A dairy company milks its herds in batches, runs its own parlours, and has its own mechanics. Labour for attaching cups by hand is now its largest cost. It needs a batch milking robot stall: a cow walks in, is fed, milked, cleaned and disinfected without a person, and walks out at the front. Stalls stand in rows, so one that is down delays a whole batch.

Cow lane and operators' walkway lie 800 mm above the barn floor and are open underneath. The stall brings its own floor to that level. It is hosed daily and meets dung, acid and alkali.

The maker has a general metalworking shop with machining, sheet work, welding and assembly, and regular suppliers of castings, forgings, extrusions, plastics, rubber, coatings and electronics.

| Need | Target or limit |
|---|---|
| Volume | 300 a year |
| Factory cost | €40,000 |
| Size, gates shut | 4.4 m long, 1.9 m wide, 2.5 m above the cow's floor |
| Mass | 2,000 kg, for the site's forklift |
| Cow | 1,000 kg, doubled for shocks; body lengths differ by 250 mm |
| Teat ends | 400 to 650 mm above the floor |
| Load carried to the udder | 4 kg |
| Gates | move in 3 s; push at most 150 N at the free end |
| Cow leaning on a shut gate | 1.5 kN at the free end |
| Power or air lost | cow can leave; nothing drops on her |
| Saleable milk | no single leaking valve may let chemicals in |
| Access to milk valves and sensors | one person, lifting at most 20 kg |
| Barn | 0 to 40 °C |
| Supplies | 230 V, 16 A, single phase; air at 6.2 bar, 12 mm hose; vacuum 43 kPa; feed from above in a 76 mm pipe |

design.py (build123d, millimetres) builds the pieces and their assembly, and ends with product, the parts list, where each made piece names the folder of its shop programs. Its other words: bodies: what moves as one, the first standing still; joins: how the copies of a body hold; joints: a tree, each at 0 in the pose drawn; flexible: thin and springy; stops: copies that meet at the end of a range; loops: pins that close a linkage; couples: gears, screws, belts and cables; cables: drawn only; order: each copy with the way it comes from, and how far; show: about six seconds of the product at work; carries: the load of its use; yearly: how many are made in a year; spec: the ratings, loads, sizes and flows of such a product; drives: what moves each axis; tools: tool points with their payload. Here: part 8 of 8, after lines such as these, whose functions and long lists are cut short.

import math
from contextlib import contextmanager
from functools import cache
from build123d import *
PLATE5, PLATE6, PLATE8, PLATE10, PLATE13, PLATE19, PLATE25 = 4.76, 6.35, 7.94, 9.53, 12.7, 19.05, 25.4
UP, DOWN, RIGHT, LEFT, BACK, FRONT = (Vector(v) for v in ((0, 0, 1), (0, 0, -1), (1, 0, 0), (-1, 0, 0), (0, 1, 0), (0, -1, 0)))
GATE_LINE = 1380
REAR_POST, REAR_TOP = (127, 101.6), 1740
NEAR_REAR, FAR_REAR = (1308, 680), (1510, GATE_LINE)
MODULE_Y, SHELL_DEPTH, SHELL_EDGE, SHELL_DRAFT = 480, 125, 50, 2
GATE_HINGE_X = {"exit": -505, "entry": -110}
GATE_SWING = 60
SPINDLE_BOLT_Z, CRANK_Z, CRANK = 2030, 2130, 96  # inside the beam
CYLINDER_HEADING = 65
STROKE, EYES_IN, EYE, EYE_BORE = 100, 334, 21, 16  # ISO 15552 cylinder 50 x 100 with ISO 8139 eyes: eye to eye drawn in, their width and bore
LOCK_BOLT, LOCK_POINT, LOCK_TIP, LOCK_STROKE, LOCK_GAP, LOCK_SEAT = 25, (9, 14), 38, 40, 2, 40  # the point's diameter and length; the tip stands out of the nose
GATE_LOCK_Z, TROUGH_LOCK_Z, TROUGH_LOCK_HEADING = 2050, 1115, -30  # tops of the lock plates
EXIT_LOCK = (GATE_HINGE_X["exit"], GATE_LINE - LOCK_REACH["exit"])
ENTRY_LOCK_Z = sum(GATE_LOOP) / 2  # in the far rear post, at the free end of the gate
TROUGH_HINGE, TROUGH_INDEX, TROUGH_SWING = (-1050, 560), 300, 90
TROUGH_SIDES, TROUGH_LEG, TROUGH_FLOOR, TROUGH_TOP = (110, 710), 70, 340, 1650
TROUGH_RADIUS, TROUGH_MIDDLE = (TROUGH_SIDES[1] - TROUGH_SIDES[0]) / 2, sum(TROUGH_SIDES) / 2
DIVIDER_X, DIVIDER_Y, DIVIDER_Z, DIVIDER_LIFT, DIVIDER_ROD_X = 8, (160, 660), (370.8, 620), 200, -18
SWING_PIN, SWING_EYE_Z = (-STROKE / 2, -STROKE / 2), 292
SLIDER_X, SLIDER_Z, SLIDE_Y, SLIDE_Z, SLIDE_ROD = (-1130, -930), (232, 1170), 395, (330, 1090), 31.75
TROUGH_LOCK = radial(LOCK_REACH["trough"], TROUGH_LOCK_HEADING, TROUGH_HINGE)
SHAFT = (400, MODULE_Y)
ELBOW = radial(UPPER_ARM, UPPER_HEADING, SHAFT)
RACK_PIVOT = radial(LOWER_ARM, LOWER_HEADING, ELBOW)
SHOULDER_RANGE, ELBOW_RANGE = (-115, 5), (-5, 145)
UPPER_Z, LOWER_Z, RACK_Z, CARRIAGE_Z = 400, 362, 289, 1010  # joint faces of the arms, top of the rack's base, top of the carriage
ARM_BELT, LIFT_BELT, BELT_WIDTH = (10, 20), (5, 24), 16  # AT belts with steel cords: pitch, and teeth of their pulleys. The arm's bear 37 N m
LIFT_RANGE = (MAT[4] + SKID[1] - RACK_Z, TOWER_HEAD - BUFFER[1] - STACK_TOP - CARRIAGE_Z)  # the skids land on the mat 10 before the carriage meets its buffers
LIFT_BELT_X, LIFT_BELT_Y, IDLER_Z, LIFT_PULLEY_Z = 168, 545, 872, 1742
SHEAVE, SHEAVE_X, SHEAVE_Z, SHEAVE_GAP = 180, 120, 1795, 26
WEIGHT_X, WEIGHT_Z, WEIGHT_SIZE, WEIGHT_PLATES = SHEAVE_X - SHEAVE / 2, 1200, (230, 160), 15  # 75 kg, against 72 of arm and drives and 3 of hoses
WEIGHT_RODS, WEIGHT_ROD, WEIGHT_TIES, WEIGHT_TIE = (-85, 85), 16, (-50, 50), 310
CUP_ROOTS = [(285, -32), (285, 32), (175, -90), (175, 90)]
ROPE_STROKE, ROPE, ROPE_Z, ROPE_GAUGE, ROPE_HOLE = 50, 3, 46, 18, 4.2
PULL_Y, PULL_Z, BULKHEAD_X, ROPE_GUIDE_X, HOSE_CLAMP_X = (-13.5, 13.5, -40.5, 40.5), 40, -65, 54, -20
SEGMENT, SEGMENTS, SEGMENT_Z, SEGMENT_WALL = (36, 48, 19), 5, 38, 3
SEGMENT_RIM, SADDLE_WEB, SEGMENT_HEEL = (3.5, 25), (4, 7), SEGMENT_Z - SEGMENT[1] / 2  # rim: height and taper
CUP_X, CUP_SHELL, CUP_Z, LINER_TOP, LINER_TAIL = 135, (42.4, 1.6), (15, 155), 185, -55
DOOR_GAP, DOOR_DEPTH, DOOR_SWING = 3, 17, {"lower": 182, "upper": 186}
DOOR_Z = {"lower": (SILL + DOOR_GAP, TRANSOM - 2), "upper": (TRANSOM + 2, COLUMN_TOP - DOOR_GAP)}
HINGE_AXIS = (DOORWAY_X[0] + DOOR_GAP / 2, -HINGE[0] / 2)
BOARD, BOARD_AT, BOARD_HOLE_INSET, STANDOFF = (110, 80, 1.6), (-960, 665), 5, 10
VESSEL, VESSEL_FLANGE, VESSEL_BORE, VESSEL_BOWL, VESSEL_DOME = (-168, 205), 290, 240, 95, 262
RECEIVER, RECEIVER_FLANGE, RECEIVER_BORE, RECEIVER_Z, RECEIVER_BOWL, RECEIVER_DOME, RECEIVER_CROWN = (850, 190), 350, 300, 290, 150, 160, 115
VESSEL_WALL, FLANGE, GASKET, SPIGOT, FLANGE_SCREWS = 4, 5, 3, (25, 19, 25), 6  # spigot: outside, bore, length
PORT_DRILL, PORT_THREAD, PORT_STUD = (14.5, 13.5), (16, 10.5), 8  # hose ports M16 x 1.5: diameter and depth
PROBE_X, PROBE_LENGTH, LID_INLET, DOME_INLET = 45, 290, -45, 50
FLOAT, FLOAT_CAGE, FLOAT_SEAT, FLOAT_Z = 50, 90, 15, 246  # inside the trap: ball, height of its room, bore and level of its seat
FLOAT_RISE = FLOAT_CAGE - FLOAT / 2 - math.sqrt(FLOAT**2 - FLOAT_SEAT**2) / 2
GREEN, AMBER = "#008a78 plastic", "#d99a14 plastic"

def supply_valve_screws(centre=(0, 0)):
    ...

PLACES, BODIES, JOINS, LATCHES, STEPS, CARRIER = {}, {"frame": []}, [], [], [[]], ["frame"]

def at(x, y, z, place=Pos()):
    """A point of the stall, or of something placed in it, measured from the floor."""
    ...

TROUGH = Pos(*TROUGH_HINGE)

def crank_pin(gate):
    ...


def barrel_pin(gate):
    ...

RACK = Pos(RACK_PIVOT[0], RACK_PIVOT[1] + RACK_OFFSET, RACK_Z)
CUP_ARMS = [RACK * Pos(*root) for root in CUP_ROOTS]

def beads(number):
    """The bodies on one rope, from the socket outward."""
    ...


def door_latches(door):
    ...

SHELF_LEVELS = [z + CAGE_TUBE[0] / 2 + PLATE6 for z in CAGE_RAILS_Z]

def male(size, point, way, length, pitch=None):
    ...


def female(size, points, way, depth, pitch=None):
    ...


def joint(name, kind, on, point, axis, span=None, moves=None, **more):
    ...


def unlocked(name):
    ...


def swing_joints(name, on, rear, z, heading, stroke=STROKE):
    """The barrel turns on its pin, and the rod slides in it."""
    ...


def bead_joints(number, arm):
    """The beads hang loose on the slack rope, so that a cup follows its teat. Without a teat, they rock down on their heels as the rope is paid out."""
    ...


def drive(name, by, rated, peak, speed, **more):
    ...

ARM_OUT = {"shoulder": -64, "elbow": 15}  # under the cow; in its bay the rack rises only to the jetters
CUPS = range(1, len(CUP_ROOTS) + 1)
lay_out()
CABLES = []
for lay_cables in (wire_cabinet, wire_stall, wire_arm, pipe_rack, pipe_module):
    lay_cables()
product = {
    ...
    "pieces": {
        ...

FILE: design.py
        "Standoff": {"bought": "brass board spacer M3, 10 high, with stud", "finish": "brass", "material": "brass", "grams": 2.2, "threads": male(3, (0, 0, 0), DOWN, 6) + female(3, [(0, 0, STANDOFF)], DOWN, 6)},
        "Earth stud": {"bought": "weld-on earth stud M6 x 9 on a 16 mm base, stainless", "finish": "stainless steel", "material": "stainless steel 304", "grams": 5, "threads": male(6, (0, 0, 2), UP, 9)},
        "Earth lug": {"bought": "crimped ring lug M6 for 4 mm2", "finish": "tin", "material": "copper", "grams": 2},
        "Gland": {"bought": "cable gland M20 x 1.5 for 7 to 13 mm, IP68", "finish": "light grey plastic", "grams": 12, "threads": male(20, (0, 0, 0), DOWN, 8, 1.5)},
        "Module pan": {"folder": "module_pan", "material": "stainless steel 304", "finish": "stainless steel"},
        "Cage hoop": {"folder": "cage_hoop", "material": "stainless steel 304", "finish": "stainless steel"},
        "Cage post": {"folder": "cage_post", "material": "stainless steel 304", "finish": "stainless steel"},
        "Cage cap": {"folder": "cage_cap", "material": "stainless steel 304", "finish": "stainless steel"},
        "Cage rail": {"folder": "cage_rail", "material": "stainless steel 304", "finish": "stainless steel"},
        "Vessel shelf": {"folder": "vessel_shelf", "material": "stainless steel 304", "finish": "stainless steel"},
        "Receiver leg": {"folder": "receiver_leg", "material": "stainless steel 304", "finish": "stainless steel"},
        "Receiver shelf": {"folder": "receiver_shelf", "material": "stainless steel 304", "finish": "stainless steel"},
        "Amber bowl": {"folder": "amber_bowl", "material": "PPSU", "finish": AMBER},
        "Amber dome": {"folder": "amber_dome", "material": "PPSU", "finish": AMBER},
        "Float cage": {"bought": "float shut-off for a sanitary trap, 50 mm ball in a rubber cage, pushes into a 19 mm bore", "finish": "black rubber", "material": "rubber NBR", "grams": 75},
        "Float": {"bought": "float shut-off for a sanitary trap, 50 mm ball in a rubber cage, pushes into a 19 mm bore", "finish": "white plastic", "grams": 22},
        "Hose bend": {"bought": "rubber hose bend 90 degrees, 25 mm socket and spigot, food grade", "finish": "black rubber", "material": "rubber NBR", "grams": 35},
        "Receiver bowl": {"folder": "receiver_bowl", "material": "PPSU", "finish": "clear"},
        "Receiver lid": {"folder": "receiver_lid", "material": "PPSU", "finish": "clear", "threads": female(20, [(PROBE_X, 0, RECEIVER_DOME + 10)], DOWN, 16, 1.5)},
        "Level probe": {"bought": "hygienic level probe with two switch points, M20 x 1.5, 290 long, 24 V 1 W", "finish": "stainless steel", "grams": 230, "threads": male(20, (0, 0, 0), DOWN, 12, 1.5)},
        "Vessel gasket": {"folder": "vessel_gasket", "material": "silicone", "finish": "white rubber"},
        "Receiver gasket": {"folder": "receiver_gasket", "material": "silicone", "finish": "white rubber"},
        "Unit shelf": {"folder": "unit_shelf", "material": "stainless steel 304", "finish": "stainless steel"},
        "Milk sensor": {"bought": "in-line milk sensor for flow, conductivity, colour and temperature, 24 V 2 W", "finish": "white plastic", "grams": 300},
        "Pulsator": {"bought": "electric pulsator 24 V 4 W", "finish": "light grey plastic", "grams": 380},
        "Safety valve": {"bought": "block-bleed-block valve for chemicals, air-operated, with reed switch", "finish": "white plastic", "grams": 400},
        "Supply valve": {"bought": "selector valve for chemicals, three air-operated inlets with check valves, one outlet", "finish": "white plastic", "grams": 650, "threads": female(6, [(*p, 0) for p in supply_valve_screws()], DOWN, 12)},

        "Valve block": {"folder": "valve_block", "material": "stainless steel 304", "finish": "stainless steel"},
        "Gallery plug": {"bought": "socket screw plug M12 x 1.5 x 12, stainless, with thread seal", "finish": "stainless steel", "material": "stainless steel 304", "grams": 8, "threads": male(12, (0, 0, 0), DOWN, 12, 1.5)},
        "Hose elbow": {"bought": "adjustable hose elbow M16 x 1.5 for 12 mm hose, stainless, with O-ring", "finish": "stainless steel", "material": "stainless steel 304", "grams": 70, "threads": male(16, (0, 0, 0), DOWN, PORT_STUD, 1.5)},
        "Milk valve": {"bought": "hygienic seat valve cartridge M20, 22 hexagon on top, air to open, spring to close, with position sensor", "finish": "stainless steel", "grams": 420, "threads": male(20, (0, 0, 0), DOWN, 14, 1.5)},
        "Hose tail": {"bought": "hose tail M16 x 1.5 for 12 mm hose, stainless, with O-ring", "finish": "stainless steel", "material": "stainless steel 304", "grams": 30, "threads": male(16, (0, 0, 0), DOWN, PORT_STUD, 1.5)},
        "Manifold": {"folder": "manifold", "material": "stainless steel 304", "finish": "stainless steel"},
        "Milk nipple": {"folder": "milk_nipple", "material": "stainless steel 304", "finish": "stainless steel"},
        "Blind end": {"folder": "blind_end", "material": "stainless steel 304", "finish": "stainless steel"},
        "Outlet end": {"folder": "outlet_end", "material": "stainless steel 304", "finish": "stainless steel"},
        "Drain valve": {"bought": "duckbill drain valve for a 12 mm nipple, food grade", "finish": "white rubber", "material": "silicone", "grams": 7},
        "Milk pump": {"bought": "centrifugal milk pump 230 V 550 W 3.6 A, stainless head, 25 mm ports, with non-return flap", "finish": "black paint", "grams": 11000},
        "Cap screw M3x6": {"bought": "ISO4762 M3x6", "finish": "stainless steel"},
        "Cap screw M3x16": {"bought": "ISO4762 M3x16", "finish": "stainless steel"},
        "Cap screw M5x10": {"bought": "ISO4762 M5x10", "finish": "stainless steel"},
        "Cap screw M5x12": {"bought": "ISO4762 M5x12", "finish": "stainless steel"},
        "Cap screw M5x16": {"bought": "ISO4762 M5x16", "finish": "stainless steel"},
        "Cap screw M5x20": {"bought": "ISO4762 M5x20", "finish": "stainless steel"},
        "Cap screw M5x25": {"bought": "ISO4762 M5x25", "finish": "stainless steel"},
        "Cap screw M5x30": {"bought": "ISO4762 M5x30", "finish": "stainless steel"},
        "Cap screw M5x35": {"bought": "ISO4762 M5x35", "finish": "stainless steel"},
        "Cap screw M5x50": {"bought": "ISO4762 M5x50", "finish": "stainless steel"},
        "Cap screw M5x55": {"bought": "ISO4762 M5x55", "finish": "stainless steel"},
        "Cap screw M5x70": {"bought": "ISO4762 M5x70", "finish": "stainless steel"},
        "Cap screw M5x90": {"bought": "ISO4762 M5x90", "finish": "stainless steel"},
        "Cap screw M6x12": {"bought": "ISO4762 M6x12", "finish": "stainless steel"},
        "Cap screw M6x16": {"bought": "ISO4762 M6x16", "finish": "stainless steel"},
        "Cap screw M6x20": {"bought": "ISO4762 M6x20", "finish": "stainless steel"},
        "Cap screw M6x25": {"bought": "ISO4762 M6x25", "finish": "stainless steel"},
        "Cap screw M6x65": {"bought": "ISO4762 M6x65", "finish": "stainless steel"},
        "Cap screw M8x20": {"bought": "ISO4762 M8x20", "finish": "stainless steel"},
        "Cap screw M8x25": {"bought": "ISO4762 M8x25", "finish": "stainless steel"},
        "Cap screw M8x30": {"bought": "ISO4762 M8x30", "finish": "stainless steel"},
        "Button screw M4x10": {"bought": "ISO7380 M4x10", "finish": "stainless steel"},
        "Button screw M5x8": {"bought": "ISO7380 M5x8", "finish": "stainless steel"},
        "Button screw M5x10": {"bought": "ISO7380 M5x10", "finish": "stainless steel"},
        "Button screw M5x12": {"bought": "ISO7380 M5x12", "finish": "stainless steel"},
        "Button screw M5x16": {"bought": "ISO7380 M5x16", "finish": "stainless steel"},
        "Button screw M6x10": {"bought": "ISO7380 M6x10", "finish": "stainless steel"},
        "Button screw M6x12": {"bought": "ISO7380 M6x12", "finish": "stainless steel"},
        "Button screw M6x16": {"bought": "ISO7380 M6x16", "finish": "stainless steel"},
        "Button screw M8x16": {"bought": "ISO7380 M8x16", "finish": "stainless steel"},
        "Set screw M4x6": {"bought": "ISO4026 M4x6", "finish": "stainless steel"},
        "Set screw M5x6": {"bought": "ISO4026 M5x6", "finish": "stainless steel"},
        "Set screw M6x10": {"bought": "ISO4026 M6x10", "finish": "stainless steel"},
        "Set screw M6x20": {"bought": "ISO4026 M6x20", "finish": "stainless steel"},
        "Bolt M6x12": {"bought": "ISO4017 M6x12", "finish": "stainless steel"},
        "Bolt M6x14": {"bought": "ISO4017 M6x14", "finish": "stainless steel"},
        "Bolt M10x25": {"bought": "ISO4017 M10x25", "finish": "stainless steel"},
        "Bolt M10x30": {"bought": "ISO4017 M10x30", "finish": "stainless steel"},
        "Bolt M10x75": {"bought": "ISO4017 M10x75", "finish": "stainless steel"},
        "Tie rod": {"bought": f"ROD M10x{WEIGHT_TIE}", "finish": "stainless steel"},
        "Nut M5": {"bought": "ISO4032 M5", "finish": "stainless steel"},
        "Nut M6": {"bought": "ISO4032 M6", "finish": "stainless steel"},
        "Nut M8": {"bought": "ISO4032 M8", "finish": "stainless steel"},
        "Nut M10": {"bought": "ISO4032 M10", "finish": "stainless steel"},
        "Tapping screw 4.2x19": {"bought": "TAPPING 4.2x19", "finish": "stainless steel"},
    },
    "bodies": BODIES,
    "joins": JOINS,  # welds are TIG, stitched along sheet, then pickled; the mat and the motors are bonded; screws in what moves go in with threadlocker
    "joints": [
        joint("lift", "slide", "frame", at(*SHAFT, CARRIAGE_Z), UP, LIFT_RANGE, "carriage", after=ARM_OUT),
        joint("shoulder", "hinge", "carriage", at(*SHAFT, UPPER_Z), UP, SHOULDER_RANGE, "upper arm"),
        joint("guide sleeve", "hinge", "upper arm", at(*ELBOW, UPPER_Z), UP),
        joint("elbow", "hinge", "guide sleeve", at(*ELBOW, LOWER_Z), UP, ELBOW_RANGE, "lower arm", after={"shoulder": -75}),
        joint("rack pivot", "hinge", "lower arm", at(*RACK_PIVOT, LOWER_Z), UP, None, "rack"),
        joint("elbow rotor", "hinge", "carriage", at(*SHAFT, CARRIAGE_Z), UP),
        joint("lift pulley", "hinge", "frame", at(LIFT_BELT_X, LIFT_BELT_Y, LIFT_PULLEY_Z), RIGHT),
        joint("lift idler", "hinge", "frame", at(LIFT_BELT_X, LIFT_BELT_Y, IDLER_Z), RIGHT),
        joint("sheave", "hinge", "frame", at(SHEAVE_X, MODULE_Y, SHEAVE_Z), FRONT),
        joint("counterweight", "slide", "frame", at(WEIGHT_X, MODULE_Y, WEIGHT_Z), DOWN, LIFT_RANGE),
        *[joint(f"rope {n}", "slide", "rack", at(BULKHEAD_X, y, PULL_Z, RACK), RIGHT, (0, ROPE_STROKE), after=ARM_OUT) for n, y in zip(CUPS, PULL_Y)],
        *[j for n, arm in zip(CUPS, CUP_ARMS) for j in bead_joints(n, arm)],
        joint("exit gate", "hinge", "frame", at(GATE_HINGE_X["exit"], GATE_LINE, CRANK_Z), UP, (-GATE_SWING, 0), after=unlocked("exit")),
        joint("entry gate", "hinge", "frame", at(GATE_HINGE_X["entry"], GATE_LINE, CRANK_Z), UP, (0, GATE_SWING), after=unlocked("entry")),
        joint("exit lock", "slide", "frame", at(*EXIT_LOCK, GATE_LOCK_Z), DOWN, (0, LOCK_STROKE)),
        joint("entry lock", "slide", "frame", at(FAR_REAR[0] - REAR_POST[0] / 2, FAR_REAR[1], ENTRY_LOCK_Z), RIGHT, (0, LOCK_STROKE)),
        *[j for gate in GATE_HINGE_X for j in swing_joints(gate, "frame", barrel_pin(gate), CRANK_Z + PLATE10 + EYE / 2, CYLINDER_HEADING, 2 * CRANK * math.sin(math.radians(GATE_SWING / 2)))],
        joint("trough index", "slide", "frame", at(SLIDER_X[0], SLIDE_Y, SLIDE_Z[0]), RIGHT, (0, TROUGH_INDEX), "trough slider"),
        joint("trough swing", "hinge", "trough slider", at(*TROUGH_HINGE, TROUGH_FLOOR), UP, (0, TROUGH_SWING), "trough", after=unlocked("trough")),
        joint("trough lock", "slide", "trough slider", at(*TROUGH_LOCK, TROUGH_LOCK_Z), DOWN, (0, LOCK_STROKE)),
        *swing_joints("trough", "trough", (TROUGH_HINGE[0] + SWING_PIN[0], TROUGH_HINGE[1] + SWING_PIN[1] + EYES_IN + STROKE), SWING_EYE_Z, -90),
        joint("divider", "slide", "trough", at(DIVIDER_ROD_X, TROUGH_MIDDLE, TROUGH_FLOOR, TROUGH), UP, (0, DIVIDER_LIFT)),
        *[joint(f"{door} door", "hinge", "frame", at(*HINGE_AXIS, DOOR_Z[door][0]), DOWN, (0, DOOR_SWING[door]), after=dict.fromkeys(door_latches(door), 90), holds_by="hand") for door in DOOR_Z],
        *LATCHES,
        joint("float", "slide", "frame", at(*VESSEL, SHELF_LEVELS[1] + FLANGE + FLOAT_Z), UP, (0, FLOAT_RISE), holds_by="load"),
    ],
    "stops": [{"joint": "entry gate", "at": 0, "between": ["Entry loop-1", "Gate stop-1"]}, {"joint": "lift", "at": LIFT_RANGE[0], "between": ["Rack skid-1", "Floor mat-1"]}],
    "loops": [
        *[{"between": [f"{gate} rod", f"{gate} gate"], "at": at(*crank_pin(gate), CRANK_Z + PLATE10 + EYE / 2), "axis": [0, 0, 1]} for gate in GATE_HINGE_X],
        {"between": ["trough rod", "trough slider"], "at": at(*SWING_PIN, SWING_EYE_Z, TROUGH), "axis": [0, 0, 1]},
    ],
    "couples": [
        {"follows": "guide sleeve", "drive": "shoulder", "ratio": -1, "between": ["Sleeve pulley-2", "Standing pulley-1"], "belt": "Upper guide belt-1"},
        {"follows": "rack pivot", "drive": "elbow", "ratio": -1, "between": ["Rack pulley-1", "Sleeve pulley-1"], "belt": "Lower guide belt-1"},
        {"follows": "elbow rotor", "drive": "elbow", "ratio": 1, "between": ["Shaft pulley-1", "Elbow pulley-1"], "belt": "Elbow belt-1"},
        {"follows": "lift pulley", "drive": "lift", "ratio": 360 / math.prod(LIFT_BELT), "between": ["Lift pulley-1", "Belt anchor-1"], "belt": "Lift belt-1"},
        {"follows": "lift idler", "drive": "lift pulley", "between": ["Lift idler-1", "Lift pulley-1"], "belt": "Lift belt-1"},
        {"follows": "counterweight", "drive": "lift", "ratio": 1, "cable": True},
        # The gaps share the slack evenly
        *[{"follows": bead, "drive": f"rope {n}", "ratio": math.degrees(1 / (ROPE_Z - SEGMENT_HEEL)) / SEGMENTS, "cable": True} for n in CUPS for bead in beads(n)[1:]],
    ],
    "drives": [
        drive("lift", ["Lift motor-1", "Lift motor shaft-1"], 300, 650, 300),  # the servo drive limits the peak to what the belt's teeth bear
        drive("shoulder", ["Shoulder stator-1", "Shoulder rotor-1"], 30, 75, 90),
        drive("elbow", ["Elbow stator-1", "Elbow rotor-1"], 18, 19, 90),  # and here to less than trips the overload coupling
        *[drive(f"rope {n}", [f"Rope barrel-{n}", f"Rope rod-{n}"], 104, 104, 100) for n in CUPS],
        drive("trough swing", ["Swing barrel-1", "Swing rod-1"], 49, 49, 30),
        drive("exit gate", ["Swing barrel-2", "Swing rod-2"], 85, 85, 25),  # both gates: 1020 N at the supply's 6.2 bar
        drive("entry gate", ["Swing barrel-3", "Swing rod-3"], 85, 85, 25),
        drive("trough index", ["Index barrel-1", "Index rod-1"], 633, 633, 100, brake=True),
        drive("divider", ["Divider barrel-1", "Divider rod-1"], 188, 188, 200),
        *[drive(f"{name} lock", [f"Lock barrel-{n}", f"Lock bolt-{n}"], 1570, 1570, 100) for n, name in enumerate(("trough", "entry", "exit"), 1)],  # against the spring, the weaker way
    ],
    "tools": [{"on": "Rack base-1", "at": at((CUP_ROOTS[0][0] + CUP_ROOTS[-1][0]) / 2 + CUP_X, 0, LINER_TOP, RACK), "payload_kg": 4}],
    # 230 V, 16 A: black cord from the cellar through its gland, Terminal row-1, main switch, residual current breaker.
    #   Breaker-1 feeds both motor supplies, Breaker-2 the control supply, Breaker-3 the pump starter and the milk pump (3.6 A). Earth: a stud on the column and on each door.
    # 48 V, 40 A (60 A peak) against 26 A (51 A peak): two motor supplies in parallel, Contactor-1 and -2 in series, a 16 A breaker and a servo drive (15 A, 30 A peak) for each motor, orange cables.
    #   Servo drive-1: lift motor (5 A) and its encoder, one hybrid cable. Servo drive-2: shoulder motor (12 A, 30 A peak) through the 40 A plug, orange, and its 5 V encoder, green.
    #   Servo drive-3: elbow motor (9 A) through a 16 A plug, orange, and its 5 V encoder, green. The arm has no brake: it floats under the cow, and its counterweight carries it.
    # 24 V, 10 A: Control supply, Breaker-4, Terminal row-3, blue wires to the controllers, switch, vision processor, IO row, valve terminal, valve board, safety relay and the drives' logic.
    #   The stop button's two contacts go to the safety relay. It drops the drives' safe-torque-off inputs, both contactors, the dump valve, and the IO row's outputs to pump starter and doser:
    #   arm and cups go slack, the milk valves shut, the vents let the cups fall, and the locks let go once no cow leans on them. The blue button resets it.
    #   IO row: pump starter, level probe, feed doser, antenna, mode selector, milk sensors, the overload coupling's switch, index sensor and reed switches, grey cables. Valve board: four pulsators (0.17 A each), grey cable.
    #   Vision processor: camera, black cable. Network switch: touch panel, grey cable through the rear post.
    # Air, 6.2 bar: 12 mm inlet, regulator, valve terminal; blue bundles, with the sensors' leads, and a white one to the safety valves.
    #   5/2: two gates, trough, divider, four ropes, three locks. 5/3: index. 3/2: 16 milk valves, 4 safety valves, 3 seats of the supply valve, the index's rod lock.
    # Vacuum, 43 kPa, from the cellar: to the pulsators, and through the amber trap, past its float, to the receiver. The trap and the waste seats drain to the cellar's waste line, which is under vacuum too.
    # Milk: liner and its air vent, sensor, both blocking seats, manifold, receiver, pump; the level probe starts and stops the pump. Foremilk, rinse and dip leave by the waste seat, and the bleed is open to the air.
    #   The manifold falls to its drain valve, which opens when the vacuum is off.
    # Water, drying air and teat dip, in turn: supply valve, green sleeve, a safety valve for each quarter, check valves, nozzles. Wash water: from the cellar to the jetters, and on along the milk's way.
    "cables": CABLES,
    "order": STEPS[0],
    "show": [
        {"move": unlocked("entry"), "seconds": 0.2},
        {"move": {"entry gate": GATE_SWING}, "seconds": 0.6},
        {"move": {"entry gate": 0, "trough index": 200}, "seconds": 0.6},
        {"move": {"entry lock": 0, **ARM_OUT}, "seconds": 1.2},
        {"move": {"shoulder": -48, "elbow": 45, **{f"rope {n}": ROPE_STROKE for n in CUPS}}, "seconds": 0.7},
        {"move": ARM_OUT, "seconds": 0.6},
        {"move": {"lift": 200, **{f"rope {n}": 0 for n in CUPS}}, "seconds": 0.8},
        {"move": {"lift": 0}, "seconds": 0.6},
        {"move": {"shoulder": 0, "elbow": 0, "trough index": 0, **unlocked("exit"), **unlocked("trough")}, "seconds": 1.2},
        {"move": {"divider": DIVIDER_LIFT, "trough swing": TROUGH_SWING, "exit gate": -GATE_SWING}, "seconds": 1},
    ],
    "carries": [{"on": ["Floor mat-1"], "newtons": 10000}],
    "spec": {"grams": 1545000, "volts": 230, "watts": 2400},
}
